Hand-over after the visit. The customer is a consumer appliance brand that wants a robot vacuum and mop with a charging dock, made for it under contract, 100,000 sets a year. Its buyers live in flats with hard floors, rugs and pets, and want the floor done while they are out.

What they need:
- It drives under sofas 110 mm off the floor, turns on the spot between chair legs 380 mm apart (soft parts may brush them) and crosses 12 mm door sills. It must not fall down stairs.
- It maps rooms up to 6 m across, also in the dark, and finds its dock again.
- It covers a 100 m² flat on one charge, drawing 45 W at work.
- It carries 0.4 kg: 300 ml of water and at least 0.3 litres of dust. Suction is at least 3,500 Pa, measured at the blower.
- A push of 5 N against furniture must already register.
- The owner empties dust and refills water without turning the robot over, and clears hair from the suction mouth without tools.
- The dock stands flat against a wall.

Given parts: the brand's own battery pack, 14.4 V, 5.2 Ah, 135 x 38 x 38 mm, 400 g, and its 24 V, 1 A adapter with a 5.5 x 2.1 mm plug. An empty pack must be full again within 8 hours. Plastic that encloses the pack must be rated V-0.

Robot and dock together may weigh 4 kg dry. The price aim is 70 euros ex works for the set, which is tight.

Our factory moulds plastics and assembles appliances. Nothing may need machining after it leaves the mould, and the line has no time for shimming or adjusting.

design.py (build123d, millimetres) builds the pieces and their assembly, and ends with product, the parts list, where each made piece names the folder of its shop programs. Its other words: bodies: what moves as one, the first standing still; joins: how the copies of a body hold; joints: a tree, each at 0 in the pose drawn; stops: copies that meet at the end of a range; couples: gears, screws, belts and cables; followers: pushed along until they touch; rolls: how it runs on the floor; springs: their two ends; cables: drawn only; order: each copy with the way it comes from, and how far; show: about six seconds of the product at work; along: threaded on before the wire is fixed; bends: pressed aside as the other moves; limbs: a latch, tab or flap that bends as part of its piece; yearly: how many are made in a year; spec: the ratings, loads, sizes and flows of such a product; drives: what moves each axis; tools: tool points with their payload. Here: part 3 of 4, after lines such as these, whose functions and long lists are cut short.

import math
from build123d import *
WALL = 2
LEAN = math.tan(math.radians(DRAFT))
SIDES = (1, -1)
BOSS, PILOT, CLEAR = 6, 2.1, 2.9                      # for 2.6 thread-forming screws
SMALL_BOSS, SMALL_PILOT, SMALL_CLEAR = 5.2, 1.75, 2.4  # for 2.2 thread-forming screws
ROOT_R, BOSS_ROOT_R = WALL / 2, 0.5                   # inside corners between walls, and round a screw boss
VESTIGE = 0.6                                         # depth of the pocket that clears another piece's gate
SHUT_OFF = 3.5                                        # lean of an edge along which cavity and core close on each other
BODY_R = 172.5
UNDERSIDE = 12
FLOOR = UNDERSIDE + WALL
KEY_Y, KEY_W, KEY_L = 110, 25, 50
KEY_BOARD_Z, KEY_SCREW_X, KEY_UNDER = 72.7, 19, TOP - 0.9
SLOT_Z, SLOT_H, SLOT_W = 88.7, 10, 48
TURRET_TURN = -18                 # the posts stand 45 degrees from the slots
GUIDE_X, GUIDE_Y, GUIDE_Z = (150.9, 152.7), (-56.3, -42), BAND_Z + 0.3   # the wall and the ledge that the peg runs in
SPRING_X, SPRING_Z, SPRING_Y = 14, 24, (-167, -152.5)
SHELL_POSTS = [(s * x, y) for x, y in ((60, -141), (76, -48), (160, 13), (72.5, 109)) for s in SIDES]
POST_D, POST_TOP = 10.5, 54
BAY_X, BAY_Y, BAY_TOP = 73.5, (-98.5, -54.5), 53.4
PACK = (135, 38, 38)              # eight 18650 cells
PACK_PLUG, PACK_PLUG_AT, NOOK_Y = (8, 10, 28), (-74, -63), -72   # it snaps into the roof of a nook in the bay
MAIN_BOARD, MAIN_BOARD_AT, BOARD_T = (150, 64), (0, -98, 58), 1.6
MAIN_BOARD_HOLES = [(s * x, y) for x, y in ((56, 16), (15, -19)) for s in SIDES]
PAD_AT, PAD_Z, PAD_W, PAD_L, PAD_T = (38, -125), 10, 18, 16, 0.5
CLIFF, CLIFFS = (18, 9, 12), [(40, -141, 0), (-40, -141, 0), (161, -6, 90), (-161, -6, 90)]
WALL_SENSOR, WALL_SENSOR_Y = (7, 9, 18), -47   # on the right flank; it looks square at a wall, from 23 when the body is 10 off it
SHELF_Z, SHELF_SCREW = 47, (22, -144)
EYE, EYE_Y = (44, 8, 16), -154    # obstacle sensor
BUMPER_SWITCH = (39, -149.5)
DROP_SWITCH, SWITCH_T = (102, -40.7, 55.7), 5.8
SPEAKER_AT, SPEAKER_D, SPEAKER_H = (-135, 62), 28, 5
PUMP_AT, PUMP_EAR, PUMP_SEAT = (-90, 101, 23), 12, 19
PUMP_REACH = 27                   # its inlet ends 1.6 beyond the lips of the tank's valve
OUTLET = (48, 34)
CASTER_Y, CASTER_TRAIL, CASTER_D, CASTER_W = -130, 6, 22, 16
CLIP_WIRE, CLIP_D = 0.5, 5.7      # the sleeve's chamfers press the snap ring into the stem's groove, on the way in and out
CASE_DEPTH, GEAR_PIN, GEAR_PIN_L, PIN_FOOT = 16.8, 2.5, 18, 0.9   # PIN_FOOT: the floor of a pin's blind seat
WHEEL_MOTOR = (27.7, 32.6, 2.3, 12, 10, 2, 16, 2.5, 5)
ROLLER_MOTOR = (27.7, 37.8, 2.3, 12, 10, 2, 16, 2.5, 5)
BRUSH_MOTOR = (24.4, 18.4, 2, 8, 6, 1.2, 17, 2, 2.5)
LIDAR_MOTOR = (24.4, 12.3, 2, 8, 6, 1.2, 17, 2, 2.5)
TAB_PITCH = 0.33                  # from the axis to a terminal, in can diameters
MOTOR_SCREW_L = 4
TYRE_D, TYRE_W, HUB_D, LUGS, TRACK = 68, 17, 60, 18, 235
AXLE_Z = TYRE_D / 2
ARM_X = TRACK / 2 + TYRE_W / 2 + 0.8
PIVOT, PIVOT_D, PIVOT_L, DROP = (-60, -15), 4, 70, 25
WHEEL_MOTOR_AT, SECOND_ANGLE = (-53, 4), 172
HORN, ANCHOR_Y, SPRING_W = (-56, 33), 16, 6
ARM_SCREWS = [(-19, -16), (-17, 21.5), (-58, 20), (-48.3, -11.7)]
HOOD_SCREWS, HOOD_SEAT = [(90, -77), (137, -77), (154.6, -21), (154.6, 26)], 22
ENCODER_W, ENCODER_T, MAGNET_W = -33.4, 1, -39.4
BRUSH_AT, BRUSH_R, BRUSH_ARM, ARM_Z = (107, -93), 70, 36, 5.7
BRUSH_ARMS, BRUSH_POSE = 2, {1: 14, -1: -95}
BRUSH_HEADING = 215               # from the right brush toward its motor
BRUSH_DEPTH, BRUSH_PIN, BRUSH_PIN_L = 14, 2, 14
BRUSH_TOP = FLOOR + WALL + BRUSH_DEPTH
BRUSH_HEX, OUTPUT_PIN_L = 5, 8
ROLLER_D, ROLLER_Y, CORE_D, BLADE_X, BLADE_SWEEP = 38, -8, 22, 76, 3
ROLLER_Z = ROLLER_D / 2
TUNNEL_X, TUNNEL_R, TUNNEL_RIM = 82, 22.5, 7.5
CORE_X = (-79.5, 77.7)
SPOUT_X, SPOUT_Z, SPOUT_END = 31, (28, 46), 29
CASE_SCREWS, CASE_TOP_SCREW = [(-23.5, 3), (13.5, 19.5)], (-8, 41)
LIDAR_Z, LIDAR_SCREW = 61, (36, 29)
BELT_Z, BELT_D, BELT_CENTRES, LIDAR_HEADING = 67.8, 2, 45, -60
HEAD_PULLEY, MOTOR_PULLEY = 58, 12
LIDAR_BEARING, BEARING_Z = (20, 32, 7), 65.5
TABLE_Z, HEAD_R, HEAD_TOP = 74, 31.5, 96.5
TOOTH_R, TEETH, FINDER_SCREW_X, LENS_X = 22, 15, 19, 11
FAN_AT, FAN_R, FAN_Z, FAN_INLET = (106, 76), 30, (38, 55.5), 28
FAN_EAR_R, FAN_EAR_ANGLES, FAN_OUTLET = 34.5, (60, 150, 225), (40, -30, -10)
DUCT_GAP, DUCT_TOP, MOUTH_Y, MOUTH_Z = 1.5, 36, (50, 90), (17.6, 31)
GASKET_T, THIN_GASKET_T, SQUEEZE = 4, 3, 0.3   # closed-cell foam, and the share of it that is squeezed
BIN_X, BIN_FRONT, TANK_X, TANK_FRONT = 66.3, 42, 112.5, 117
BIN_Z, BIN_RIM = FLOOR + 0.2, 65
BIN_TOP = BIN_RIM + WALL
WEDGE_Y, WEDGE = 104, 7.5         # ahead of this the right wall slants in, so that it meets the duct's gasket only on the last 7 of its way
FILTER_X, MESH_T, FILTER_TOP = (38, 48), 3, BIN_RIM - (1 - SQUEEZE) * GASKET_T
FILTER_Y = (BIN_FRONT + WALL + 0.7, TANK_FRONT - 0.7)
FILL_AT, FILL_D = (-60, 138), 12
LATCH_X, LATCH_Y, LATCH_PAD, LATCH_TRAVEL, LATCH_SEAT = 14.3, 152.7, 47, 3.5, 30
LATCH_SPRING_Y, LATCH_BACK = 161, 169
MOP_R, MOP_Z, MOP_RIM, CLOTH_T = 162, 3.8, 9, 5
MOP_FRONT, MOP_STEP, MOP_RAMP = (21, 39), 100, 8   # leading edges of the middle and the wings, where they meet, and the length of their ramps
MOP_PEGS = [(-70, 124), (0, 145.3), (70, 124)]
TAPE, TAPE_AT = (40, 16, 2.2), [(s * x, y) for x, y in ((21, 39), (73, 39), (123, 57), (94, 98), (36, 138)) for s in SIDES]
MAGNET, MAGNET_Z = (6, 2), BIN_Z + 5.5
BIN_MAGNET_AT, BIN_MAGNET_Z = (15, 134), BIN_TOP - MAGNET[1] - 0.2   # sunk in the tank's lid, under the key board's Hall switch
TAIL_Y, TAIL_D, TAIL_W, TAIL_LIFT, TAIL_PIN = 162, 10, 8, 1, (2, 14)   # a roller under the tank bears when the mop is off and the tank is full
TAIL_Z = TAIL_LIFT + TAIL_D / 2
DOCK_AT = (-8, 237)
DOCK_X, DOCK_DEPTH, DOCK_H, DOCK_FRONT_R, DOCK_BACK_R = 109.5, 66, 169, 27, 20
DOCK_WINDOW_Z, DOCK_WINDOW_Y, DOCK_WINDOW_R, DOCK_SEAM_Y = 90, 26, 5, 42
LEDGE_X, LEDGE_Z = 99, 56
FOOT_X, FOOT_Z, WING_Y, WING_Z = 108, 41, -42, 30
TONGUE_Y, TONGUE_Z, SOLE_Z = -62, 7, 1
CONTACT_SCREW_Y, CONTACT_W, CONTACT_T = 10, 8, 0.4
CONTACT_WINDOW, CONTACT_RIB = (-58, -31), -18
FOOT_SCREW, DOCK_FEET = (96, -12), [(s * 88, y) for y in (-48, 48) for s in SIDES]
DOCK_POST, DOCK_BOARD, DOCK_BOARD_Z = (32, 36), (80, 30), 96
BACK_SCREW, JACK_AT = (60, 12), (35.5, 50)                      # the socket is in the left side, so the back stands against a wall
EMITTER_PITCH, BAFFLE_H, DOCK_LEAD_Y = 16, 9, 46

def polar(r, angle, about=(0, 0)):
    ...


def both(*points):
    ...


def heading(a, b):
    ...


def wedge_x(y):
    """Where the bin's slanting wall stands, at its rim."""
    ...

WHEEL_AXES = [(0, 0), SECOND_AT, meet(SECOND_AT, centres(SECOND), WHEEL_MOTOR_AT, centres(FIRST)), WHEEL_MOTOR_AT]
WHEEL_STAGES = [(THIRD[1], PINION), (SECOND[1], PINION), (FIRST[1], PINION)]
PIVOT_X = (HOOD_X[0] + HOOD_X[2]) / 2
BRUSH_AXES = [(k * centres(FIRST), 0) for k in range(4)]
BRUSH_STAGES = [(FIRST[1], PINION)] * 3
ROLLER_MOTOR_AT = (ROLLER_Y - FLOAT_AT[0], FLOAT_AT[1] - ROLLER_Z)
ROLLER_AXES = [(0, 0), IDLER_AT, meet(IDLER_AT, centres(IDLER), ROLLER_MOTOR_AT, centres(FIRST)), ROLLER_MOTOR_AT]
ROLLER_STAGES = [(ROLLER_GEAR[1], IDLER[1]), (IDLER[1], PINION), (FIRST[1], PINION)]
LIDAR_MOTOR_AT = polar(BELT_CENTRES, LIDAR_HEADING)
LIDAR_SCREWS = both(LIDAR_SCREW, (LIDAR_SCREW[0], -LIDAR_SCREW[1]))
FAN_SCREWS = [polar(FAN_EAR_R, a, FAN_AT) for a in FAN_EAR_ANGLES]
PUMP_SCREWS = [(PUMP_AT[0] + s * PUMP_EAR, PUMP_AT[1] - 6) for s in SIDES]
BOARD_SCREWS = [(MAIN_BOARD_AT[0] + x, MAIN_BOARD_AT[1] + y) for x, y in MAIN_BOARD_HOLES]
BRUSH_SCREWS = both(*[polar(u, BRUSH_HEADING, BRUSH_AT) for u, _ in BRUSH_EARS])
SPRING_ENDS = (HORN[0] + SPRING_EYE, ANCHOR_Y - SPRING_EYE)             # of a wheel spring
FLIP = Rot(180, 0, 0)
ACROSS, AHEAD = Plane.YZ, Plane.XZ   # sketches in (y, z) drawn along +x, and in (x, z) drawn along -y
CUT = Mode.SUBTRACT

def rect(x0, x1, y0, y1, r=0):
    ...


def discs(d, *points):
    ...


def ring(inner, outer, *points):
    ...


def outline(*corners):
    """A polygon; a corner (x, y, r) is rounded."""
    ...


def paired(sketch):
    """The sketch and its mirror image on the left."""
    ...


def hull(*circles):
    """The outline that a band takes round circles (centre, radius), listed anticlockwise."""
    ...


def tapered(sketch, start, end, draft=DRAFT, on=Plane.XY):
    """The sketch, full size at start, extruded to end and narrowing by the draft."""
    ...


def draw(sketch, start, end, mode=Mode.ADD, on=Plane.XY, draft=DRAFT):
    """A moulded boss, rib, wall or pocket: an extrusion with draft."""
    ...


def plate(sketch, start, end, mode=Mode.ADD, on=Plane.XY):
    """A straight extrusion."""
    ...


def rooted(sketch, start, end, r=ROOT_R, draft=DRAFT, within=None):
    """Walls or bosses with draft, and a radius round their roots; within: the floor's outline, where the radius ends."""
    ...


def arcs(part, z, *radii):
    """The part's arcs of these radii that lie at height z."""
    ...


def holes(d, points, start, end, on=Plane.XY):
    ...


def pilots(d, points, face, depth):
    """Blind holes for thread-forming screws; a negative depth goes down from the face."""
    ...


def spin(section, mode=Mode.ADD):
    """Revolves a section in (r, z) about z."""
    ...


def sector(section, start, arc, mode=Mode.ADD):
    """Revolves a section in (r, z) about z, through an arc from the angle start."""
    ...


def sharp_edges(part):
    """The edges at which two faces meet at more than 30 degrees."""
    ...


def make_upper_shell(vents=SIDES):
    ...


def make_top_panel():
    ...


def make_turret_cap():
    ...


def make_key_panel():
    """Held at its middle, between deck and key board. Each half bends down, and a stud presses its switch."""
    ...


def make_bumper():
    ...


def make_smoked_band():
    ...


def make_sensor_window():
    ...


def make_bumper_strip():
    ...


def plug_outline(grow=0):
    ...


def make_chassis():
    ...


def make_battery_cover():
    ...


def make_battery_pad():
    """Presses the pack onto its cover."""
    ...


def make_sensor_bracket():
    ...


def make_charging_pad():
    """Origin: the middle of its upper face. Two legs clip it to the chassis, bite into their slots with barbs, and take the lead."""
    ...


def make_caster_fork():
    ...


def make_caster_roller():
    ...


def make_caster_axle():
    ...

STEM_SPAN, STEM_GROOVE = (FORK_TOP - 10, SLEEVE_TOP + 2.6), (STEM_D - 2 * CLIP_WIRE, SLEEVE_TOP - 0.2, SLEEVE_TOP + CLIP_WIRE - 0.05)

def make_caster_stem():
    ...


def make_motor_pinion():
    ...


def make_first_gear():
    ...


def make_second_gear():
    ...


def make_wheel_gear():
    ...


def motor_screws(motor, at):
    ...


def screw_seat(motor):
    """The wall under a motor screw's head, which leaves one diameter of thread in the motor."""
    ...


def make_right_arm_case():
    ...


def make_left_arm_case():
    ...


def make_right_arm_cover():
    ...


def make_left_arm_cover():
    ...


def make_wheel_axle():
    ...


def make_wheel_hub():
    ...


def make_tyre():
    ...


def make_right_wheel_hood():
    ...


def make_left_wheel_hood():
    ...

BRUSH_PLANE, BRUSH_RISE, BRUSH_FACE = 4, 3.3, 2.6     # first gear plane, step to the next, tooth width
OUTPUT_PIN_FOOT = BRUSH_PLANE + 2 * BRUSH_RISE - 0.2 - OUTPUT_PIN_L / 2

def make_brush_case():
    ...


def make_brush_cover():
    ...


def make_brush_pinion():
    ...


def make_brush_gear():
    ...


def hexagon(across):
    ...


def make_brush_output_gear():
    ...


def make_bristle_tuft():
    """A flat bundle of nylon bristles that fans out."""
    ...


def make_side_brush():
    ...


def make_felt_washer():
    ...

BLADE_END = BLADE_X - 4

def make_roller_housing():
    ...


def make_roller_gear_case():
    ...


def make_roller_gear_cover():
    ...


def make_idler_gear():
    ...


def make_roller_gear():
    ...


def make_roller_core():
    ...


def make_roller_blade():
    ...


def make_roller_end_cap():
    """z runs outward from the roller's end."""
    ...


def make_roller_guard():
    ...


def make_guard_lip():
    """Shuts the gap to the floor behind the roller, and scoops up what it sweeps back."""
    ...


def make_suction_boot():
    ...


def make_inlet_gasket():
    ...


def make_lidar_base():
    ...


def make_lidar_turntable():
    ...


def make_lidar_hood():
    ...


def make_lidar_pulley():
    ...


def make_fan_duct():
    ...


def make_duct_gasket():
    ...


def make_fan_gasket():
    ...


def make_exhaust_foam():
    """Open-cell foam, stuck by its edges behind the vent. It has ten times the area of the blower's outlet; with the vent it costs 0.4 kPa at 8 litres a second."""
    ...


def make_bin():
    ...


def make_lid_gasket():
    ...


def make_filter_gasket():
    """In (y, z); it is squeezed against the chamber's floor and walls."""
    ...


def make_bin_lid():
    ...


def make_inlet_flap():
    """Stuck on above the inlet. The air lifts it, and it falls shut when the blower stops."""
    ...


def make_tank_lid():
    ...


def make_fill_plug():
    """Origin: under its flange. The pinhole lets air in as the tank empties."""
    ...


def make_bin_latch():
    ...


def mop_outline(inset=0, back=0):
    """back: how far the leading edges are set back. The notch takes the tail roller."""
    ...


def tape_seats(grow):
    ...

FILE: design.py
def make_mop_plate():
    with BuildPart() as mop:
        top = MOP_Z + WALL
        plate(mop_outline(0, MOP_RAMP), MOP_Z, MOP_RIM)
        draw(mop_outline(1.6, MOP_RAMP - 1), MOP_RIM, top, CUT)
        ramp = lambda y: outline((y, MOP_RIM), (y, MOP_RIM - 1), (y + MOP_RAMP, MOP_Z), (y + MOP_RAMP + 1, MOP_Z), (y + MOP_RAMP + 1, top), (y + MOP_RAMP + 0.4, top), (y + 3, MOP_RIM))
        plate(ramp(MOP_FRONT[0]), -MOP_STEP, MOP_STEP, on=ACROSS)
        for s in SIDES:
            plate(ramp(MOP_FRONT[1]), s * MOP_STEP, s * MOP_R, on=ACROSS)
        draw(mop_outline(0.05, -1), MOP_RIM, MOP_Z, Mode.INTERSECT)
        plate(tape_seats(1.8), top, top + TAPE[2] - 0.4)                                             # pockets, so that the cloth lies on the whole plate
        plate(tape_seats(0.2), MOP_Z, MOP_Z + TAPE[2] - 0.2, CUT)
        draw(paired(rect(60, 61.4, 51, 112)), top, UNDERSIDE - 0.2)                                  # bear on the chassis
        draw(discs(8.8, *MOP_PEGS), top, MAGNET_Z)                                                   # the pegs take the drag
        draw(discs(5.4, *MOP_PEGS), MOP_Z, MAGNET_Z - MAGNET[1] - 1.8, CUT)
        holes(MAGNET[0] + 0.15, MOP_PEGS, MAGNET_Z - MAGNET[1], MAGNET_Z)
        holes(6, both(OUTLET), MOP_Z, top)
    return mop.part


def make_mop_cloth():
    with BuildPart() as cloth:
        plate(mop_outline(0, MOP_RAMP + 0.5), 0, CLOTH_T)
    return cloth.part


def tail_pins():
    return [tapered(discs(TAIL_PIN[0] - 0.02, (0, TAIL_Z)), s * 30, s * (TAIL_W / 2 - 1), 0, ACROSS)[0] for s in SIDES]


def make_tail_fork():
    with BuildPart() as fork:
        a, under = TAIL_PIN[1] / 2, BIN_Z - WALL
        plate(rect(-a - 1, a + 1, -7, 7, 2), under, BIN_Z)
        draw(paired(rect(TAIL_W / 2 + 0.3, a, -6, 6)), under, TAIL_Z - 3)
        for s in SIDES:                                                                              # the cheeks slide up an edge
            plate(outline((s * 2, TAIL_Z - 3), (s * 6.5, TAIL_Z - 3), (s * 6.5, TAIL_Z + 1.5)), -a, a, CUT, ACROSS)
        add(tail_pins(), mode=CUT)
    return fork.part


def make_tail_roller():
    with BuildPart() as roller:
        for s in SIDES:
            draw(discs(TAIL_D), 0, s * TAIL_W / 2, draft=2)
        holes(TAIL_PIN[0] + 0.2, [(0, 0)], -TAIL_W / 2, TAIL_W / 2)
    return roller.part


# ======== Dock

def dock_outline(inset=0):
    x, y0, y1 = DOCK_X - inset, inset, DOCK_DEPTH - inset
    return outline((-x, y0, DOCK_FRONT_R - inset), (x, y0, DOCK_FRONT_R - inset), (x, y1, DOCK_BACK_R - inset), (-x, y1, DOCK_BACK_R - inset))


DOCK_WALL, DOCK_CAP_Z = 2.4, DOCK_H - 2.4
DOCK_GATE = LEAN * (DOCK_CAP_Z - SOLE_Z) + 1.5        # window and tower are fed on their top edges, this far inside the outline


def dock_wall():
    draw(dock_outline(), SOLE_Z, DOCK_CAP_Z)
    draw(dock_outline(DOCK_WALL), SOLE_Z, DOCK_CAP_Z, CUT)


def dock_window_room(gap=0):
    end, top = DOCK_WINDOW_Y - gap, DOCK_CAP_Z + 0.01
    side = outline((-20, DOCK_WINDOW_Z), (end, DOCK_WINDOW_Z, DOCK_WINDOW_R), (end + LEAN * (top - DOCK_WINDOW_Z), top), (-20, top))
    return tapered(side, -120, 120, 0, ACROSS)


def dock_foot_room():
    """The tower sits over the foot and its ledge. The sides of the ledge's recess lean"""
    return tapered(rect(-130, 130, -20, DOCK_FRONT_R + 1), SOLE_Z, FOOT_Z) + tapered(rect(-LEDGE_X - 0.4, LEDGE_X + 0.4, -20, 20), FOOT_Z, LEDGE_Z, SHUT_OFF)


def dock_back_pins():
    """Two countersunk holes in the back."""
    face = DOCK_DEPTH - 0.15
    section = outline((0, 20), (2.34, 20), (2.34, 0), (CLEAR / 2, CLEAR / 2 - 2.34), (CLEAR / 2, -4), (0, -4))
    pin = revolve(Plane.XZ * section, Axis.Z, mode=Mode.PRIVATE).solid()
    return [pin.moved(Plane((x, face, z), z_dir=(0, 1, 0)).location) for x, z in both(BACK_SCREW)]


def dock_socket_pin():
    return tapered(discs(8.2, JACK_AT), -DOCK_X - 20, 4 - DOCK_X, 0, ACROSS)


def make_dock_tower():
    with BuildPart() as tower:
        dock_wall()
        add(dock_window_room(), mode=CUT)
        add(dock_foot_room(), mode=CUT)
        for s in SIDES:                                                                              # line down each side
            groove = lambda z: Plane.XY.offset(z) * rect(s * (DOCK_X - 0.5 - LEAN * z), s * (DOCK_X + 1), DOCK_SEAM_Y - 0.5 - LEAN * z / 9, DOCK_SEAM_Y + 0.5 + LEAN * z / 9)
            loft([groove(SOLE_Z), groove(DOCK_CAP_Z)], mode=CUT)
        add(dock_back_pins() + dock_socket_pin(), mode=CUT)
    return tower.part


def make_dock_window():
    with BuildPart() as window:
        dock_wall()
        add(dock_window_room(0.1), mode=Mode.INTERSECT)
    return window.part


def make_dock_cap():
    with BuildPart() as cap:
        inset = LEAN * (DOCK_CAP_Z - SOLE_Z)
        plate(dock_outline(inset), DOCK_CAP_Z, DOCK_H)
        fillet(cap.edges().group_by(Axis.Z)[-1], 1.2)
        plate(dock_outline(inset + 2.2) - dock_outline(inset + 3), DOCK_H - 0.3, DOCK_H, CUT)        # line round the top
        draw(dock_outline(inset + DOCK_WALL + 0.05) - dock_outline(inset + DOCK_WALL + 1.7), DOCK_CAP_Z, DOCK_CAP_Z - 6)
        for y in (DOCK_GATE, DOCK_DEPTH - DOCK_GATE):
            plate(rect(-2, 2, y - 0.95, y + 0.95, 0.5), DOCK_CAP_Z, DOCK_CAP_Z + VESTIGE, CUT)
    return cap.part


def foot_plan(inset=0):
    """The tongue that the robot drives onto, with the slot for its caster."""
    i = inset
    return outline((i - FOOT_X, DOCK_FRONT_R + 0.5), (i - FOOT_X, TONGUE_Y + i, 14 - i), (-18 - i, TONGUE_Y + i, 8 - i), (-18 - i, -22 + i, 12 + i),
                   (18 + i, -22 + i, 12 + i), (18 + i, TONGUE_Y + i, 8 - i), (FOOT_X - i, TONGUE_Y + i, 14 - i), (FOOT_X - i, DOCK_FRONT_R + 0.5))


def foot_body(inset):
    """Two sloping wings that cradle the robot's nose, on the tongue."""
    i, back = inset, DOCK_FRONT_R + 0.5 + inset
    with BuildPart() as wings:
        draw(rect(i - FOOT_X, FOOT_X - i, WING_Y + i, back) - discs(2 * (BODY_R + 2.5 + i), (0, -BODY_R - 2.5)), SOLE_Z, FOOT_Z - i)
        plate(outline((0, FOOT_Z - i), (WING_Y - 1, WING_Z - i), (WING_Y - 1, 60), (0, 60)), -120, 120, CUT, ACROSS)
        if inset:
            fillet([edge for edge in sharp_edges(wings.part) if edge.center().Z > SOLE_Z + 1 and edge.center().Y < DOCK_FRONT_R], ROOT_R)
    with BuildPart() as body:
        draw(foot_plan(i), SOLE_Z, TONGUE_Z - i)
        if inset:
            fillet(body.edges().group_by(Axis.Z)[-1].sort_by(Axis.Y)[:-1], ROOT_R)
        add(wings.part)
    return body.part


def make_dock_foot():
    outer, inner = foot_body(0), foot_body(WALL)
    with BuildPart() as foot:
        add(outer)
        fillet(arcs(foot, TONGUE_Z, BODY_R + 2.5 + LEAN * (TONGUE_Z - SOLE_Z)), ROOT_R)
        ledge = (dock_outline(DOCK_WALL + 0.7) - dock_outline(DOCK_WALL + 2.7)) & rect(-LEDGE_X - 3, LEDGE_X + 3, -5, 24)   # recessed
        draw(ledge, FOOT_Z, LEDGE_Z + 3)
        rooted(ledge, FOOT_Z, LEDGE_Z + 3, within=dock_outline(DOCK_WALL + 1.7) + rect(1 - LEDGE_X, LEDGE_X - 1, 0, DOCK_FRONT_R))   # the tower's wall stands close by its ends
        add(inner, mode=CUT)
        draw(discs(BOSS + 0.6, *both(FOOT_SCREW)), WING_Z + 7, SOLE_Z + 2 * WALL + 0.5)
        draw(discs(BOSS + 0.8, *both((PAD_AT[0], CONTACT_SCREW_Y))), FOOT_Z - 1, SOLE_Z + 2 * WALL + 0.5 + CONTACT_T)
        pilots(PILOT, both(FOOT_SCREW, (PAD_AT[0], CONTACT_SCREW_Y)), SOLE_Z + 2 * WALL + 0.5, 12)
        plate(paired(rect(PAD_AT[0] - 5, PAD_AT[0] + 5, *CONTACT_WINDOW, 1)), TONGUE_Z - WALL, TONGUE_Z, CUT)
    return foot.part


def back_screw_pins():
    return tapered(discs(PILOT, *both(BACK_SCREW)), -DOCK_DEPTH - 20, 11 - DOCK_DEPTH, 0, AHEAD)

def make_dock_base():
    with BuildPart() as base:
        top, screws = SOLE_Z + WALL, both(FOOT_SCREW, (PAD_AT[0], CONTACT_SCREW_Y))
        plate((dock_outline(DOCK_WALL + 0.2) & rect(-120, 120, DOCK_FRONT_R + 1.5, 90)) + foot_plan(WALL + 0.2) + rect(4 - FOOT_X, FOOT_X - 4, 20, 32), SOLE_Z, top)
        draw(discs(9, *screws), top, top + 2.5)
        plate(paired(rect(PAD_AT[0] - 5, PAD_AT[0] + 5, CONTACT_RIB, CONTACT_RIB + 2)), top, top + 0.9)   # the contacts bend over these
        draw(discs(11.5, *both(DOCK_POST)), top, DOCK_BOARD_Z - 9)
        draw(discs(BOSS, *both(DOCK_POST)), DOCK_BOARD_Z - 9, DOCK_BOARD_Z)
        x, z = BACK_SCREW
        draw(paired(rect(x - 3, x + 3, DOCK_DEPTH - 10, DOCK_DEPTH - DOCK_WALL - 0.05)), top, z + 3)
        draw(discs(8.3, *both(DOCK_POST)), SOLE_Z, DOCK_BOARD_Z - 11, CUT)
        pilots(PILOT, both(DOCK_POST), DOCK_BOARD_Z, -11)
        holes(5.6, screws, SOLE_Z, top + 0.6)
        holes(CLEAR, screws, top, top + 2.5)
        plate(paired(rect(PAD_AT[0] - 5, PAD_AT[0] + 5, CONTACT_WINDOW[0], CONTACT_RIB, 1)), SOLE_Z, top, CUT)   # the contacts dip in here
        add(back_screw_pins(), mode=CUT)
    return base.part


def make_dock_baffle():
    """Fins that part the three homing beams; it stands on the dock's board."""
    with BuildPart() as baffle:
        roof = BAFFLE_H
        plate(rect(-DOCK_POST[0] - 4, DOCK_POST[0] + 4, -22, 4, 3), roof - 1.6, roof)
        draw(paired(rect(EMITTER_PITCH / 2 - 4.5, EMITTER_PITCH / 2 - 3, -21.5, -6) + rect(EMITTER_PITCH + 6, EMITTER_PITCH + 7.5, -13, -6)), roof - 1.6, 0)
        draw(discs(BOSS, *both((DOCK_POST[0], 0))), roof - 1.6, 0)
        draw(discs(CLEAR + 0.2, *both((DOCK_POST[0], 0))), 0, roof, CUT, draft=0.8)
    return baffle.part


# Runs of the dock's contact from its tail to its tip, as (flat length, bend that follows); bend radius of the inner face
CONTACT_RUNS, CONTACT_R = [(13, 25), (3.2, -25), (33, -30), (14, 30), (2, 30), (10.5, 0)], 1
CONTACT_TAIL = 9


def contact_section():
    """The leaf seen from the side, with u forward from the screw; positive bends turn down."""
    point, way = Vector(-CONTACT_TAIL, CONTACT_T / 2), 0
    off = lambda p, angle, s: p + Vector(*polar(s * CONTACT_T / 2, angle + 90))
    with BuildSketch() as sketch:
        with BuildLine():
            Line(off(point, way, 1), off(point, way, -1))
            for run, bend in CONTACT_RUNS:
                end = point + Vector(*polar(run, way))
                for s in SIDES:
                    Line(off(point, way, s), off(end, way, s))
                point = end
                if bend:
                    side = -math.copysign(90, bend)
                    centre = polar(CONTACT_R + CONTACT_T / 2, way + side, (end.X, end.Y))
                    on_arc = lambda f: Vector(*polar(CONTACT_R + CONTACT_T / 2, way - side - bend * f, centre))
                    for s in SIDES:
                        ThreePointArc(*[off(on_arc(f), way - bend * f, s) for f in (0, 0.5, 1)])
                    point, way = on_arc(1), way - bend
            Line(off(point, way, 1), off(point, way, -1))
        make_face()
    return sketch.sketch


def make_dock_contact():
    with BuildPart() as contact:
        plate(contact_section(), -CONTACT_W / 2, CONTACT_W / 2, on=AHEAD)
        holes(CLEAR, [(0, 0)], -1, 1)
    return contact.part


# ======== Springs, as (wire, outer diameter, active coils, free length, fitted length); each is drawn as the tube that its coils fill

WHEEL_SPRING = (0.7, 7, 33, 35.6, SPRING_ENDS[1] - SPRING_ENDS[0])   # its hooks stand crosswise; 9.8 N, which leaves the arm on its upper stop
BUMPER_SPRING = (0.4, 6, 7, 18.5, SPRING_Y[1] - SPRING_Y[0])
LATCH_SPRING = (0.5, 6, 8, 22, LATCH_PAD - LATCH_SEAT)


def coil(wire, outer, coils, free, fitted):
    with BuildPart() as spring:
        plate(ring(outer - 2 * wire, outer), 0, fitted)
    return spring.part


def make_wheel_spring():
    return coil(*WHEEL_SPRING)


def make_bumper_spring():
    return coil(*BUMPER_SPRING)


def make_latch_spring():
    return coil(*LATCH_SPRING)


# ======== Circuit boards

KEY_BOARD = (2 * KEY_SCREW_X + 8, KEY_L + 16)
ENCODER_BORE, ENCODER_TAB, TERMINAL_D = 10.6, (14, 18), 3.1
TERMINALS = both((TAB_PITCH * WHEEL_MOTOR[0], 0))
# The main board's keyed side-entry sockets: the edge they face, and their place along it
PLUGS = {"speaker": ("rear", -67), "pump": ("rear", -44), "roller": ("rear", -34), "battery": ("rear", -21), "keys": ("rear", -5), "lidar": ("rear", 14), "fan": ("rear", 57),
         **{f"{side} {name}": (side, y) for side in ("right", "left") for name, y in (("wheel", 14), ("drop", 1), ("cliff", -8), ("brush", -17))},
         **{f"{side} {name}": ("front", s * x) for side, s in (("right", 1), ("left", -1)) for name, x in (("front cliff", 52), ("bumper", 41), ("pad", 30))},
         "eye": ("front", 0), "wall": ("front", 63)}
EDGE_WAYS = {"rear": (0, 1), "front": (0, -1), "right": (1, 0), "left": (-1, 0)}


def plug_at(name, inset=6.5):
    """The middle of a socket's pins, on the main board."""
    edge, along = PLUGS[name]
    dx, dy = EDGE_WAYS[edge]
    return (dx * (MAIN_BOARD[0] / 2 - inset), along) if dx else (along, dy * (MAIN_BOARD[1] / 2 - inset))


def board(size, screws, d):
    with BuildPart() as bare:
        plate(rect(-size[0] / 2, size[0] / 2, -size[1] / 2, size[1] / 2, 3), 0, BOARD_T)
        holes(d, screws, 0, BOARD_T)
    return bare.part


def make_main_board():
    return board(MAIN_BOARD, MAIN_BOARD_HOLES, CLEAR)


def make_key_board():
    return board(KEY_BOARD, both((KEY_SCREW_X, 0)), SMALL_CLEAR)


def make_dock_board():
    return board(DOCK_BOARD, both((DOCK_POST[0], 0)), CLEAR)


def encoder_outline():
    (wide, high), r = ENCODER_TAB, 13
    return outline((-r, -10, 6), (r, -10, 6), (r, 6, 3), (wide / 2, high, 2), (-wide / 2, high, 2), (-r, 6, 3))


def make_encoder_board():
    with BuildPart() as bare:
        plate(encoder_outline(), 0, ENCODER_T)
        holes(ENCODER_BORE, [(0, 0)], 0, ENCODER_T)
        holes(TERMINAL_D, TERMINALS, 0, ENCODER_T)
    return bare.part


# ======== Bought parts

def make_tapping_screw(d, length):
    with BuildPart() as screw:
        head, high = round(1.9 * d, 1) / 2, 0.83 * d
        spin(outline((0, -length), (0.1 * d, -length), (d / 2, 0.8 * d - length), (d / 2, 0), (head, 0), (head, 0.48 * d), (0.64 * d, high), (0, high)))
        plate(rect(-0.45 * d, 0.45 * d, -0.1 * d, 0.1 * d) + rect(-0.1 * d, 0.1 * d, -0.45 * d, 0.45 * d), high / 2, high, CUT)
    return screw.part


def make_countersunk_screw(d, length):
    """Origin: the top of its head."""
    with BuildPart() as screw:
        head = 0.9 * d
        spin(outline((0, -length), (0.1 * d, -length), (d / 2, 0.8 * d - length), (d / 2, d / 2 - head), (head, 0), (0, 0)))
        plate(rect(-0.4 * d, 0.4 * d, -0.1 * d, 0.1 * d) + rect(-0.1 * d, 0.1 * d, -0.4 * d, 0.4 * d), -0.35 * d, 0, CUT)
    return screw.part


def make_pan_screw(d, length):
    with BuildPart() as screw:
        high = 0.82 * d
        spin(outline((0, -length), (0.38 * d, -length), (d / 2, 0.12 * d - length), (d / 2, 0), (d, 0), (d, 0.37 * d), (0.6 * d, high), (0, high)))
        plate(rect(-0.45 * d, 0.45 * d, -0.1 * d, 0.1 * d) + rect(-0.1 * d, 0.1 * d, -0.45 * d, 0.45 * d), high / 2, high, CUT)
    return screw.part


def make_dowel(d, length):
    with BuildPart() as pin:
        plate(discs(d), 0, length)
        chamfer(pin.edges().filter_by(GeomType.CIRCLE), d / 10)
    return pin.part


def make_ring(bore, outer, wide):
    with BuildPart() as part:
        plate(ring(bore, outer), 0, wide)
    return part.part


def make_snap_ring():
    with BuildPart() as clip:
        sector(discs(CLIP_WIRE, ((CLIP_D - CLIP_WIRE) / 2, CLIP_WIRE / 2)), 30, 300)
    return clip.part


def make_sintered_bush():
    with BuildPart() as bush:
        spin(outline((2.5, -3), (4.2, -3), (4.5, -2.7), (4.5, 0), (6.5, 0), (6.5, 2), (2.5, 2)))
    return bush.part


def make_motor(motor):
    """The can's face lies on z = 0, the shaft points to +z."""
    d, length, shaft, _, boss, boss_h, pitch, thread, tabs = motor
    with BuildPart() as can:
        plate(discs(d), 0, 0.15 * length - length)
        fillet(can.faces().sort_by(Axis.Z)[-1].edges(), 0.9)
        plate(discs(d - 1), 0.15 * length - length, -length)
        plate(discs(boss), -length - tabs / 2, boss_h)
        plate(paired(rect(TAB_PITCH * d - 0.2, TAB_PITCH * d + 0.2, -d / 20, d / 20)), -length, -length - tabs)
        holes(shaft + 0.04, [(0, 0)], boss_h, -length - tabs)
        holes(thread, both((pitch / 2, 0)), 0, -3)
    return can.part


def make_motor_shaft(motor, tail=None):
    with BuildPart() as shaft:
        plate(discs(motor[2]), tail or -motor[1], motor[3])
        chamfer(shaft.edges().group_by(Axis.Z)[-1], 0.2)
    return shaft.part


LEVER_HINGE, LEVER_LIFT, LEVER_SWING = (-5.4, 5.3), 12.5, 10.5


def make_switch_case():
    """Lies on z = 0 about its mounting holes; the lever is at +y."""
    with BuildPart() as case:
        plate(rect(-6.4, 6.4, -1.5, 5, 0.4), 0, SWITCH_T)
        holes(2, both((3.25, 0)), 0, SWITCH_T)
        holes(1.3, [LEVER_HINGE], 1.2, SWITCH_T - 1.2)
        with Locations((-5.08, 0), (0, 0), (5.08, 0)):
            plate(rect(-0.25, 0.25, -5, -1.5), SWITCH_T / 2 - 0.6, SWITCH_T / 2 + 0.6)
    return case.part


def make_switch_lever():
    """Origin: its hinge."""
    with BuildPart() as lever:
        plate(discs(1.2) + rect(0, 10.8, -0.15, 0.15), 1.3, SWITCH_T - 1.3)
    return lever.part


def make_battery_pack():
    with BuildPart() as pack:
        length, wide, high = PACK
        plate(rect(-wide / 2, wide / 2, 0, high, 9), -length / 2, length / 2, on=ACROSS)
    return pack.part


def make_battery_plug():
    """Plug and socket, mated. Origin: the shoulder under the panel that the socket's latches hold it in."""
    with BuildPart() as plug:
        plate(plug_outline(), -PACK_PLUG[2], 0)
        plate(plug_outline(-1), 0, WALL + 1.5)
        b = PACK_PLUG[1] / 2 - 1
        plate(outline(*both((b, WALL + 1.5))[::-1], *both((b + 0.5, WALL))), -1.5, 1.5, on=ACROSS)
    return plug.part


def make_disc_magnet():
    with BuildPart() as disc:
        plate(discs(MAGNET[0]), 0, MAGNET[1])
        chamfer(disc.edges().filter_by(GeomType.CIRCLE), 0.15)
    return disc.part


def make_infrared_sensor():
    """Emitter and receiver look along -z."""
    with BuildPart() as sensor:
        a, b = CLIFF[0] / 2, CLIFF[1] / 2
        plate(rect(-a, a, -b, b), 0, CLIFF[2])
        holes(4.5, both((3.8, 0)), 0, 1.5)
    return sensor.part


def make_wall_sensor():
    """Origin: the middle of its foot's back edge. Emitter and receiver look along +x, with a wall between them."""
    with BuildPart() as sensor:
        deep, wide, high = WALL_SENSOR
        plate(rect(0, deep, -wide / 2, wide / 2), 0, high)
        holes(5, [(0, high / 2 + s * 4.5) for s in SIDES], deep - 2.5, deep, ACROSS)
    return sensor.part


def make_obstacle_sensor():
    with BuildPart() as sensor:
        a, b = EYE[0] / 2, EYE[1] / 2
        plate(rect(-a, a, -b, b), 0, EYE[2])
        plate(discs(6, *[(x, 11) for x in (-15, 0, 15)]), b, b + 1.5, on=AHEAD)
    return sensor.part


def make_speaker():
    with BuildPart() as speaker:
        r = SPEAKER_D / 2
        spin(outline((0, 0), (6.75, 0), (6.75, 1.8), (11, 1.8), (r, 3.4), (r, SPEAKER_H), (r - 2, SPEAKER_H), (4, 3.4), (0, 4)))
    return speaker.part


def make_fan_case():
    with BuildPart() as case:
        (z0, z1), (reach, y0, y1) = FAN_Z, FAN_OUTLET
        plate(discs(2 * FAN_R) + rect(0, reach, y0, y1), z0, z1)
        ears = [polar(FAN_EAR_R, a) for a in FAN_EAR_ANGLES]
        for at in ears:
            plate(hull((at, 3.4), ((0.8 * at[0], 0.8 * at[1]), 4.5)), DUCT_TOP, DUCT_TOP + 2.5)
        plate(discs(2 * FAN_R - 3) + rect(0, reach, y0 + 1.5, y1 - 1.5), z0 + 2.1, z1 - 1.5, CUT)
        plate(discs(30), z1, z1 + 8)                                                                 # motor
        plate(discs(36) & rect(-20, 20, -12, 20), z1 + 8, z1 + 9.5)                                  # its driver
        holes(FAN_INLET, [(0, 0)], z0, z0 + 2.1)
        holes(3.04, [(0, 0)], z1 - 1.5, z1 + 7)
        holes(CLEAR, ears, DUCT_TOP, DUCT_TOP + 2.5)
    return case.part


def make_fan_impeller():
    """It turns anticlockwise as seen from above, toward the case's outlet; its blades trail."""
    with BuildPart() as impeller:
        z0, z1 = FAN_Z[0] + 3, FAN_Z[1] - 2.5
        plate(discs(50), z1 - 1.2, z1)
        plate(ring(FAN_INLET, 50), z0, z0 + 1)
        with PolarLocations(0, 9):
            plate(outline((11, 0.5), (17, -4), (21, -12.5), (20.2, -13), (16.3, -4.7), (10.6, -0.4)), z0 + 1, z1 - 1.2)
        plate(discs(8), z1 - 5, z1)
        plate(discs(3), z1, FAN_Z[1] + 7)
    return impeller.part


def filter_face(inset=0):
    y0, y1, z0, z1 = FILTER_Y[0] + inset, FILTER_Y[1] - inset, BIN_Z + WALL + inset, FILTER_TOP - inset
    return outline((y0, z0, ROOT_R), (y1, z0, ROOT_R), (y1, z1), (y0, z1))


def make_mesh_filter():
    """Keeps hair and fluff off the pleats."""
    with BuildPart() as screen:
        x = FILTER_X[0] - MESH_T
        plate(filter_face() - filter_face(3), x, FILTER_X[0], on=ACROSS)
        plate(filter_face(2), x + 0.5, x + 0.8, on=ACROSS)
    return screen.part


def make_filter():
    with BuildPart() as cartridge:
        (y0, y1), z0, z1 = FILTER_Y, BIN_Z + WALL, FILTER_TOP
        plate(filter_face() - filter_face(3), *FILTER_X, on=ACROSS)
        folds = [(FILTER_X[k % 2] + (1, -1.6)[k % 2], y0 + 2 + k * (y1 - y0 - 4) / 24) for k in range(25)]
        plate(outline(*folds, *[(x + 0.9, y) for x, y in folds[::-1]]), z0 + 2, z1 - 2)
    return cartridge.part


def make_pump():
    """Origin: on its inlet's axis, which points to +y; the outlet points to -y above the motor."""
    with BuildPart() as pump:
        seat = PUMP_SEAT - PUMP_AT[2]
        plate(rect(-7.5, 7.5, -8, 13, 2), -9, 9, on=AHEAD)
        plate(discs(12), 9, 33, on=AHEAD)
        plate(discs(3.9), -9, -21, on=AHEAD)
        draw(discs(3.9), -21, -PUMP_REACH, on=AHEAD, draft=5)
        plate(discs(2.6, (0, 9.5)), 9, 15, on=AHEAD)
        plate(hull(((-PUMP_EAR, -6), 3), ((PUMP_EAR, -6), 3)), seat, seat + 2)
        holes(CLEAR, both((PUMP_EAR, -6)), seat, seat + 2)
        holes(2, [(0, 0)], -12, -PUMP_REACH, AHEAD)
    return pump.part


def make_tank_valve():
    """z runs into the tank."""
    with BuildPart() as valve:
        spin(outline((1.9, -1.2), (6, -1.2), (6, 0), (4.1, 0), (4.1, 2.2), (4.4, 2.6), (3.4, 4), (2.3, 9), (1.52, 9), (1.9, 4.6)))
    return valve.part


def make_water_outlet(reach):
    """A tee (reach 9) or an elbow (reach 0), whose nozzle snaps through the floor by an arrowhead."""
    with BuildPart() as outlet:
        neck = 0.4 - WALL
        spin(outline((0, -4.7), (0.9, -4.7), (0.9, neck), (1.97, neck), (1.97, 0), (3.25, 0), (3.25, 7), (0, 7)))
        wing = [(1.35, -4.7), (2.25, -WALL), (1.8, -WALL), (1.1, -4.2)]                              # two wings fold in as they pass
        plate(outline(*wing, *[(-x, z) for x, z in wing[::-1]]), -0.8, 0.8, on=AHEAD)
        plate(discs(2.6, (0, 4)), -9, reach, on=ACROSS)
        holes(1.4, [(0, 0)], -1, 4)
        holes(0.6, [(0, 0)], -4.7, -1)                                                               # so narrow that both outlets get the same
        holes(1.4, [(0, 4)], -9, reach, ACROSS)
    return outlet.part


def make_mop_tape():
    with BuildPart() as tape:
        length, wide, thick = TAPE
        plate(rect(-length / 2, length / 2, -wide / 2, wide / 2), 0, thick)
    return tape.part


def make_bristle_strip():
    with BuildPart() as strip:
        root = CORE_D / 2 - 0.35
        plate(rect(-BLADE_X, BLADE_END, -2, 2), root, root + 1, on=AHEAD)
        draw(discs(3.2, *[(7.8 * k, 0) for k in range(-9, 10)]), ROLLER_D / 2 - 0.3, root + 1, on=AHEAD, draft=4)
    return strip.part


def make_lidar_belt():
    with BuildPart() as belt:
        path = hull(((0, 0), HEAD_PULLEY / 2), ((BELT_CENTRES, 0), MOTOR_PULLEY / 2)).wire()
        sweep(Plane(path @ 0, z_dir=path % 0) * discs(BELT_D), path)
    return belt.part


def make_range_finder():
    """A laser and a line camera on their own board."""
    with BuildPart() as finder:
        seat = TABLE_Z + WALL + 5
        plate(rect(-FINDER_SCREW_X - 3.5, FINDER_SCREW_X + 3.5, -12, 17, 4), seat, seat + BOARD_T)
        plate(rect(-16, 16, -16, 4, 1), seat + BOARD_T, SLOT_Z + 5)
        plate(discs(7.5, *both((LENS_X, SLOT_Z))), 16, 25, on=AHEAD)
        holes(SMALL_CLEAR, both((FINDER_SCREW_X, 0)), seat, seat + BOARD_T)
    return finder.part


def make_slot_sensor():
    with BuildPart() as sensor:
        plate(rect(-3.2, 3.2, -2, 2), 0, 7.5)
        plate(rect(-1.3, 1.3, -2, 2), 4, 7.5, CUT)
    return sensor.part


def make_power_socket():
    with BuildPart() as socket:
        spin(outline((0, -13), (3.25, -13), (3.25, -8), (4, -8), (4, 0), (5, 0), (5, 2), (2.85, 2), (2.85, -7), (1, -7), (1, 0), (0, 0)))
    return socket.part


def make_socket_nut():
    with BuildPart() as nut:
        plate(hexagon(13) - discs(8), 0, 4)
    return nut.part


def make_rubber_foot():
    with BuildPart() as foot:
        spin(outline((0, -SOLE_Z), (3.35, -SOLE_Z), (4, 0), (0, 0)))
    return foot.part


# ======== Where the pieces stand

def arm(side, at=(0, 0), w=0, turn=0):
    """On a wheel arm; the left one is the right one's mirror image."""
    return Plane((side * ARM_X, 0, AXLE_Z), x_dir=(0, side, 0), z_dir=(side, 0, 0)).location * Location((side * at[0], at[1], w), turn)


def brush_heading(side):
    return BRUSH_HEADING if side > 0 else 180 - BRUSH_HEADING


def brush_drive(side, at=(0, 0), w=0, turn=0):
    return Location((side * BRUSH_AT[0], BRUSH_AT[1], BRUSH_TOP), brush_heading(side)) * FLIP * Location((*at, w), turn)


def brush(side):
    return Location((side * BRUSH_AT[0], BRUSH_AT[1]), BRUSH_POSE[side])


def roller_drive(at=(0, 0), w=0, turn=0):
    return Plane((-TUNNEL_X, ROLLER_Y, ROLLER_Z), x_dir=(0, -1, 0), z_dir=(-1, 0, 0)).location * Location((*at, w), turn)


def phases(axes, stages, first=0):
    """How far each gear of a train is turned, from the output back to the motor, so that the teeth mesh."""
    turns = [first]
    for a, b, (driven, driver) in zip(axes, axes[1:], stages):
        line = heading(a, b)
        turns.append(line + 180 + 180 / driver - (turns[-1] - line) * driven / driver)
    return turns


def down(points, z):
    """Screws driven from above, with their heads at z."""
    return [Pos(x, y, z) for x, y in points]


def up(points, z):
    return [Pos(x, y, z) * FLIP for x, y in points]


def along_y(x, y, z, way=1):
    return Plane((x, y, z), x_dir=(1, 0, 0), z_dir=(0, way, 0)).location


def along_x(x, y, z, way=1):
    return Plane((x, y, z), x_dir=(0, 1, 0), z_dir=(way, 0, 0)).location


WHEEL_TURNS = {s: phases([(s * u, v) for u, v in WHEEL_AXES], WHEEL_STAGES) for s in SIDES}
BRUSH_TURNS = {s: phases(BRUSH_AXES, BRUSH_STAGES, brush_heading(s) - BRUSH_POSE[s]) for s in SIDES}
ROLLER_TURNS = phases(ROLLER_AXES, ROLLER_STAGES)
ROLLER = Pos(0, ROLLER_Y, ROLLER_Z)
DOCK = Pos(DOCK_AT)
HEAD = Rot(0, 0, TURRET_TURN)
BUMPER_SWITCHES = [Location((BUMPER_SWITCH[0], BUMPER_SWITCH[1], SHELF_Z + WALL + SWITCH_T)) * FLIP, Location((-BUMPER_SWITCH[0], BUMPER_SWITCH[1], SHELF_Z + WALL), 180)]
DROP_SWITCHES = [along_y(DROP_SWITCH[0], DROP_SWITCH[1] - SWITCH_T, DROP_SWITCH[2]),
                 Plane((-DROP_SWITCH[0], *DROP_SWITCH[1:]), x_dir=(-1, 0, 0), z_dir=(0, -1, 0)).location]
LEVER_PRESSED = 8.2               # the wheel motors hold their levers in until the wheels have dropped by two thirds
WALL_SENSOR_AT = Pos(GUIDE_X[1] - 0.05, WALL_SENSOR_Y, GUIDE_Z + WALL)
DUCT_FACE = Location((wedge_x(sum(MOUTH_Y) / 2) + DUCT_GAP, sum(MOUTH_Y) / 2), -WEDGE)
DOCK_SIDE = LEAN * (JACK_AT[1] - 4.1 - SOLE_Z) - DOCK_X
CONTACTS = [DOCK * Location((s * PAD_AT[0], CONTACT_SCREW_Y, SOLE_Z + 2 * WALL + 0.5), -90) for s in SIDES]

if __name__ == "__main__":
    screw_8, screw_12, screw_16, screw_25 = (make_tapping_screw(2.6, n) for n in (8, 12, 16, 25))
    small_screw, m25_screw, m2_screw = make_tapping_screw(2.2, 6.5), make_pan_screw(2.5, MOTOR_SCREW_L), make_pan_screw(2, MOTOR_SCREW_L)
    flush_screw, small_flush_screw, disc_magnet = make_countersunk_screw(2.6, 8), make_countersunk_screw(2.2, 6.5), make_disc_magnet()
    motor_pinion_, first_gear, second_gear, wheel_gear = make_motor_pinion(), make_first_gear(), make_second_gear(), make_wheel_gear()
    gear_pin, pivot_pin, brush_pin = make_dowel(GEAR_PIN, GEAR_PIN_L), make_dowel(PIVOT_D, PIVOT_L), make_dowel(BRUSH_PIN, BRUSH_PIN_L)
    axle, hub, tyre, bush, wheel_spring = make_wheel_axle(), make_wheel_hub(), make_tyre(), make_sintered_bush(), make_wheel_spring()
    wheel_motor, wheel_shaft, magnet, encoder = make_motor(WHEEL_MOTOR), make_motor_shaft(WHEEL_MOTOR, MAGNET_W), make_ring(2.34, 16, 3), make_encoder_board()
    brush_case, brush_cover, brush_pinion, brush_gear = make_brush_case(), make_brush_cover(), make_brush_pinion(), make_brush_gear()
    brush_output, side_brush, tuft, felt = make_brush_output_gear(), make_side_brush(), make_bristle_tuft(), make_felt_washer()
    brush_motor, brush_shaft, output_pin = make_motor(BRUSH_MOTOR), make_motor_shaft(BRUSH_MOTOR), make_dowel(BRUSH_PIN, OUTPUT_PIN_L)
    switch, lever, infrared, pad, bumper_spring = make_switch_case(), make_switch_lever(), make_infrared_sensor(), make_charging_pad(), make_bumper_spring()
    blade, bristles, tape, contact, foot = make_roller_blade(), make_bristle_strip(), make_mop_tape(), make_dock_contact(), make_rubber_foot()
    assembly = Compound(children=[
        Location() * make_chassis(),  # Chassis-1
        Location() * make_upper_shell(),  # Upper shell-1
        Location() * make_top_panel(),  # Top panel-1
        HEAD * make_turret_cap(),  # Turret cap-1
        Location() * make_key_panel(),  # Key panel-1
        Pos(0, KEY_Y, KEY_BOARD_Z) * make_key_board(),  # Key board-1
        Pos(MAIN_BOARD_AT) * make_main_board(),  # Main board-1
        Pos(0, sum(BAY_Y) / 2, UNDERSIDE) * make_battery_pack(),  # Battery pack-1
        Pos(*PACK_PLUG_AT, BAY_TOP - WALL) * make_battery_plug(),  # Battery plug-1
        Pos(0, sum(BAY_Y) / 2, BAY_TOP - 2 * WALL) * make_battery_pad(),  # Battery pad-1
        Location() * make_battery_cover(),  # Battery cover-1
        *[Pos(x, y, PAD_Z) * pad for x, y in both(PAD_AT)],  # Charging pad
        *[Location((x, y, FLOOR), turn) * infrared for x, y, turn in CLIFFS],  # Cliff sensor
        WALL_SENSOR_AT * make_wall_sensor(),  # Wall sensor-1
        Location() * make_sensor_bracket(),  # Sensor bracket-1
        Pos(0, EYE_Y, SHELF_Z + WALL) * make_obstacle_sensor(),  # Obstacle sensor-1
        Pos(*SPEAKER_AT, FLOOR) * make_speaker(),  # Speaker-1
        *[place * switch for place in BUMPER_SWITCHES + DROP_SWITCHES],  # Switch
        *[place * Location(LEVER_HINGE, LEVER_LIFT) * lever for place in BUMPER_SWITCHES],  # Switch lever
        *[place * Location(LEVER_HINGE, LEVER_LIFT - LEVER_PRESSED) * lever for place in DROP_SWITCHES],  # Switch lever

        Location() * make_bumper(),  # Bumper-1
        Location() * make_smoked_band(),  # Smoked band-1
        Location() * make_sensor_window(),  # Sensor window-1
        Location() * make_bumper_strip(),  # Bumper strip-1
        *[along_y(s * SPRING_X, SPRING_Y[0], SPRING_Z) * bumper_spring for s in SIDES],  # Bumper spring

        Pos(0, CASTER_Y) * make_caster_fork(),  # Caster fork-1
        Pos(0, CASTER_Y) * make_caster_stem(),  # Caster stem-1
        Pos(0, CASTER_Y, STEM_GROOVE[1]) * make_snap_ring(),  # Caster clip-1
        along_x(0, CASTER_Y + CASTER_TRAIL, CASTER_D / 2) * make_caster_roller(),  # Caster roller-1
        along_x(0, CASTER_Y + CASTER_TRAIL, CASTER_D / 2) * make_caster_axle(),  # Caster axle-1

        Location() * make_right_wheel_hood(),  # Right wheel hood-1
        Location() * make_left_wheel_hood(),  # Left wheel hood-1
        arm(1) * make_right_arm_case(),  # Right arm case-1
        arm(-1) * make_left_arm_case(),  # Left arm case-1
        arm(1) * make_right_arm_cover(),  # Right arm cover-1
        arm(-1) * make_left_arm_cover(),  # Left arm cover-1
        *[arm(s, PIVOT, PIVOT_X - PIVOT_L / 2 - ARM_X) * pivot_pin for s in SIDES],  # Pivot pin
        *[along_y(s * (ARM_X + SPRING_W), SPRING_ENDS[0], AXLE_Z + HORN[1]) * wheel_spring for s in SIDES],  # Wheel spring
        *[arm(s, WHEEL_MOTOR_AT) * wheel_motor for s in SIDES],  # Wheel motor
        *[arm(s, WHEEL_MOTOR_AT) * wheel_shaft for s in SIDES],  # Wheel motor shaft
        *[arm(s, WHEEL_MOTOR_AT, MAGNET_W) * magnet for s in SIDES],  # Encoder magnet
        *[arm(s, WHEEL_MOTOR_AT, ENCODER_W) * Rot(0, 180, 0) * encoder for s in SIDES],  # Encoder board
        *[arm(s, WHEEL_AXES[3], 0, WHEEL_TURNS[s][3]) * motor_pinion_ for s in SIDES],  # Motor pinion
        *[arm(s, WHEEL_AXES[2], 0, WHEEL_TURNS[s][2]) * first_gear for s in SIDES],  # First gear
        *[arm(s, WHEEL_AXES[1], 0, WHEEL_TURNS[s][1]) * second_gear for s in SIDES],  # Second gear
        *[arm(s) * wheel_gear for s in SIDES],  # Wheel gear
        *[arm(s, at, PIN_FOOT) * gear_pin for s in SIDES for at in WHEEL_AXES[1:3]],  # Gear pin
        *[place * bush for s in SIDES for place in (arm(s, w=WALL), arm(s, w=CASE_DEPTH - 1) * FLIP)],  # Axle bush
        *[arm(s) * axle for s in SIDES],  # Wheel axle
        *[arm(s, w=TRACK / 2 - ARM_X) * hub for s in SIDES],  # Wheel hub
        *[arm(s, w=TRACK / 2 - ARM_X) * tyre for s in SIDES],  # Tyre
        *[arm(s, at, screw_seat(WHEEL_MOTOR)) * m25_screw for s in SIDES for at in motor_screws(WHEEL_MOTOR, WHEEL_MOTOR_AT)],  # Motor screw
        *[arm(s, at, CASE_DEPTH + WALL) * small_screw for s in SIDES for at in ARM_SCREWS],  # Gear case screw

        *[brush_drive(s) * brush_case for s in SIDES],  # Brush case
        *[brush_drive(s) * brush_cover for s in SIDES],  # Brush cover
        *[brush_drive(s, BRUSH_AXES[3]) * brush_motor for s in SIDES],  # Brush motor
        *[brush_drive(s, BRUSH_AXES[3]) * brush_shaft for s in SIDES],  # Brush motor shaft
        *[brush_drive(s, BRUSH_AXES[3], 0, BRUSH_TURNS[s][3]) * brush_pinion for s in SIDES],  # Brush pinion
        *[brush_drive(s, BRUSH_AXES[k], BRUSH_PLANE + (2 - k) * BRUSH_RISE, BRUSH_TURNS[s][k]) * brush_gear for s in SIDES for k in (2, 1)],  # Brush gear
        *[brush_drive(s, turn=BRUSH_TURNS[s][0]) * brush_output for s in SIDES],  # Brush output gear
        *[brush_drive(s, at, PIN_FOOT) * brush_pin for s in SIDES for at in BRUSH_AXES[1:3]],  # Brush gear pin
        *[brush_drive(s, w=OUTPUT_PIN_FOOT) * output_pin for s in SIDES],  # Brush output pin
        *[brush_drive(s, at, WALL) * m2_screw for s in SIDES for at in motor_screws(BRUSH_MOTOR, BRUSH_AXES[3])],  # Small motor screw
        *[brush(s) * Pos(0, 0, ARM_Z + 3.5) * felt for s in SIDES],  # Felt washer
        *[brush(s) * side_brush for s in SIDES],  # Side brush
        *[brush(s) * Rot(0, 0, 360 / BRUSH_ARMS * k) * tuft for s in SIDES for k in range(BRUSH_ARMS)],  # Bristle tuft
        *[place * small_screw for place in up(both(BRUSH_AT), ARM_Z - 1.2)],  # Brush screw

        Location() * make_roller_housing(),  # Roller housing-1
        roller_drive() * make_roller_gear_case(),  # Roller gear case-1
        roller_drive() * make_roller_gear_cover(),  # Roller gear cover-1
        roller_drive(ROLLER_MOTOR_AT) * make_motor(ROLLER_MOTOR),  # Roller motor-1
        roller_drive(ROLLER_MOTOR_AT) * make_motor_shaft(ROLLER_MOTOR),  # Roller motor shaft-1
        roller_drive(ROLLER_AXES[3], 0, ROLLER_TURNS[3]) * motor_pinion_,  # Motor pinion-3
        roller_drive(ROLLER_AXES[2], 0, ROLLER_TURNS[2]) * first_gear,  # First gear-3
        roller_drive(ROLLER_AXES[1], 0, ROLLER_TURNS[1]) * make_idler_gear(),  # Idler gear-1
        roller_drive() * make_roller_gear(),  # Roller gear-1
        *[roller_drive(at, PIN_FOOT) * gear_pin for at in ROLLER_AXES[1:3]],  # Gear pin
        *[roller_drive(at, screw_seat(ROLLER_MOTOR)) * m25_screw for at in motor_screws(ROLLER_MOTOR, ROLLER_MOTOR_AT)],  # Motor screw
        roller_drive(CASE_TOP_SCREW, CASE_DEPTH + WALL) * small_screw,  # Gear case screw-9
        *[roller_drive(at, CASE_DEPTH + WALL) * screw_25 for at in CASE_SCREWS],  # Roller drive screw
        ROLLER * make_roller_core(),  # Roller core-1
        *[ROLLER * Rot(turn, 0, 0) * blade for turn in (0, 180)],  # Roller blade
        *[ROLLER * Rot(turn, 0, 0) * bristles for turn in (0, 180)],  # Bristle strip
        along_x(CORE_X[1] - 5, ROLLER_Y, ROLLER_Z) * make_ring(10.6, 16, 5),  # Roller bearing outer ring-1
        along_x(CORE_X[1] - 5, ROLLER_Y, ROLLER_Z) * make_ring(8, 10.5, 5),  # Roller bearing inner ring-1
        along_x(CORE_X[1], ROLLER_Y, ROLLER_Z) * make_roller_end_cap(),  # Roller end cap-1
        Location() * make_roller_guard(),  # Roller guard-1
        Location() * make_guard_lip(),  # Guard lip-1
        along_y(0, 0, sum(SPOUT_Z) / 2) * make_suction_boot(),  # Suction boot-1

        Location() * make_lidar_base(),  # Lidar base-1
        Pos(0, 0, BEARING_Z) * make_ring(LIDAR_BEARING[0], 23.8, LIDAR_BEARING[2]),  # Lidar bearing inner ring-1
        Pos(0, 0, BEARING_Z) * make_ring(23.9, *LIDAR_BEARING[1:]),  # Lidar bearing outer ring-1
        HEAD * make_lidar_turntable(),  # Lidar turntable-1
        HEAD * make_range_finder(),  # Range finder-1
        HEAD * make_lidar_hood(),  # Lidar hood-1
        Pos(0, 0, BEARING_Z + LIDAR_BEARING[2] - 2.5) * make_ring(6, 18, 2.2),  # Lidar fixed coil-1
        Pos(0, 0, TABLE_Z - 1.2) * make_ring(6, 18, 1.2),  # Lidar turning coil-1
        Pos(-TOOTH_R, 0, LIDAR_Z + WALL) * make_slot_sensor(),  # Slot sensor-1
        Pos(*LIDAR_MOTOR_AT, LIDAR_Z) * make_motor(LIDAR_MOTOR),  # Lidar motor-1
        Pos(*LIDAR_MOTOR_AT, LIDAR_Z) * make_motor_shaft(LIDAR_MOTOR),  # Lidar motor shaft-1
        Pos(LIDAR_MOTOR_AT) * make_lidar_pulley(),  # Lidar pulley-1
        Location((0, 0, BELT_Z), LIDAR_HEADING) * make_lidar_belt(),  # Lidar belt-1
        *[place * m2_screw for place in down(motor_screws(LIDAR_MOTOR, LIDAR_MOTOR_AT), LIDAR_Z + WALL)],  # Small motor screw

        *[HEAD * place * small_screw for place in down(both((FINDER_SCREW_X, 0)), TABLE_Z + WALL + 5 + BOARD_T)],  # Range finder screw
        *[place * screw_8 for place in up(LIDAR_SCREWS, LIDAR_Z)],  # Lidar screw

        Location() * make_fan_duct(),  # Fan duct-1
        DUCT_FACE * along_x(0.1 - THIN_GASKET_T, 0, 0) * make_duct_gasket(),  # Duct gasket-1
        Pos(*FAN_AT, DUCT_TOP) * make_fan_gasket(),  # Fan gasket-1
        Pos(FAN_AT) * make_fan_case(),  # Fan-1
        Pos(FAN_AT) * make_fan_impeller(),  # Fan impeller-1
        Location() * make_exhaust_foam(),  # Exhaust foam-1
        *[place * screw_12 for place in down(FAN_SCREWS, DUCT_TOP + 2.5)],  # Fan screw
        Pos(PUMP_AT) * make_pump(),  # Pump-1
        Pos(-OUTLET[0], OUTLET[1], FLOOR) * make_water_outlet(9),  # Water tee-1
        Pos(*OUTLET, FLOOR) * make_water_outlet(0),  # Water elbow-1

        Location() * make_bin(),  # Bin-1
        Location() * make_bin_lid(),  # Bin lid-1
        Pos(0, 0, BIN_RIM - GASKET_T) * make_lid_gasket(),  # Lid gasket-1
        along_y(0, BIN_FRONT + LEAN * (BIN_RIM - sum(SPOUT_Z) / 2) - GASKET_T, sum(SPOUT_Z) / 2) * make_inlet_gasket(),  # Inlet gasket-1
        Location() * make_tank_lid(),  # Tank lid-1
        Pos(*BIN_MAGNET_AT, BIN_MAGNET_Z) * disc_magnet,  # Bin magnet-1
        Location() * make_inlet_flap(),  # Inlet flap-1
        Location() * make_mesh_filter(),  # Mesh filter-1
        Location() * make_filter(),  # Filter-1
        along_x(FILTER_X[1], 0, 0) * make_filter_gasket(),  # Filter gasket-1
        Pos(*FILL_AT, BIN_TOP - 1.6) * make_fill_plug(),  # Fill plug-1
        along_y(PUMP_AT[0], TANK_FRONT + 0.4, PUMP_AT[2]) * make_tank_valve(),  # Tank valve-1
        Location() * make_bin_latch(),  # Bin latch-1
        Pos(0, LATCH_SPRING_Y, LATCH_SEAT) * make_latch_spring(),  # Latch spring-1
        Pos(0, TAIL_Y) * make_tail_fork(),  # Tail fork-1
        along_x(0, TAIL_Y, TAIL_Z) * make_tail_roller(),  # Tail roller-1
        along_x(-TAIL_PIN[1] / 2, TAIL_Y, TAIL_Z) * make_dowel(*TAIL_PIN),  # Tail pin-1
        Location() * make_mop_plate(),  # Mop plate-1
        *[Pos(x, y, z) * disc_magnet for z in (MAGNET_Z, MAGNET_Z - MAGNET[1]) for x, y in MOP_PEGS],  # Mop magnet
        *[Pos(x, y, MOP_Z - 0.2) * tape for x, y in TAPE_AT],  # Mop tape
        Location() * make_mop_cloth(),  # Mop cloth-1

        *[place * screw_8 for place in down(both(*HOOD_SCREWS), HOOD_SEAT + WALL)],  # Hood screw
        *[place * screw_8 for place in down(BRUSH_SCREWS, BRUSH_TOP)],  # Brush drive screw
        *[place * screw_8 for place in down(both(SHELF_SCREW), SHELF_Z + WALL)],  # Bracket screw
        *[place * small_screw for place in down(BOARD_SCREWS, MAIN_BOARD_AT[2] + BOARD_T)],  # Board screw
        *[place * small_screw for place in down(PUMP_SCREWS, PUMP_SEAT + WALL)],  # Pump screw
        *[place * screw_8 for place in up(SHELL_POSTS, POST_TOP - WALL)],  # Shell screw
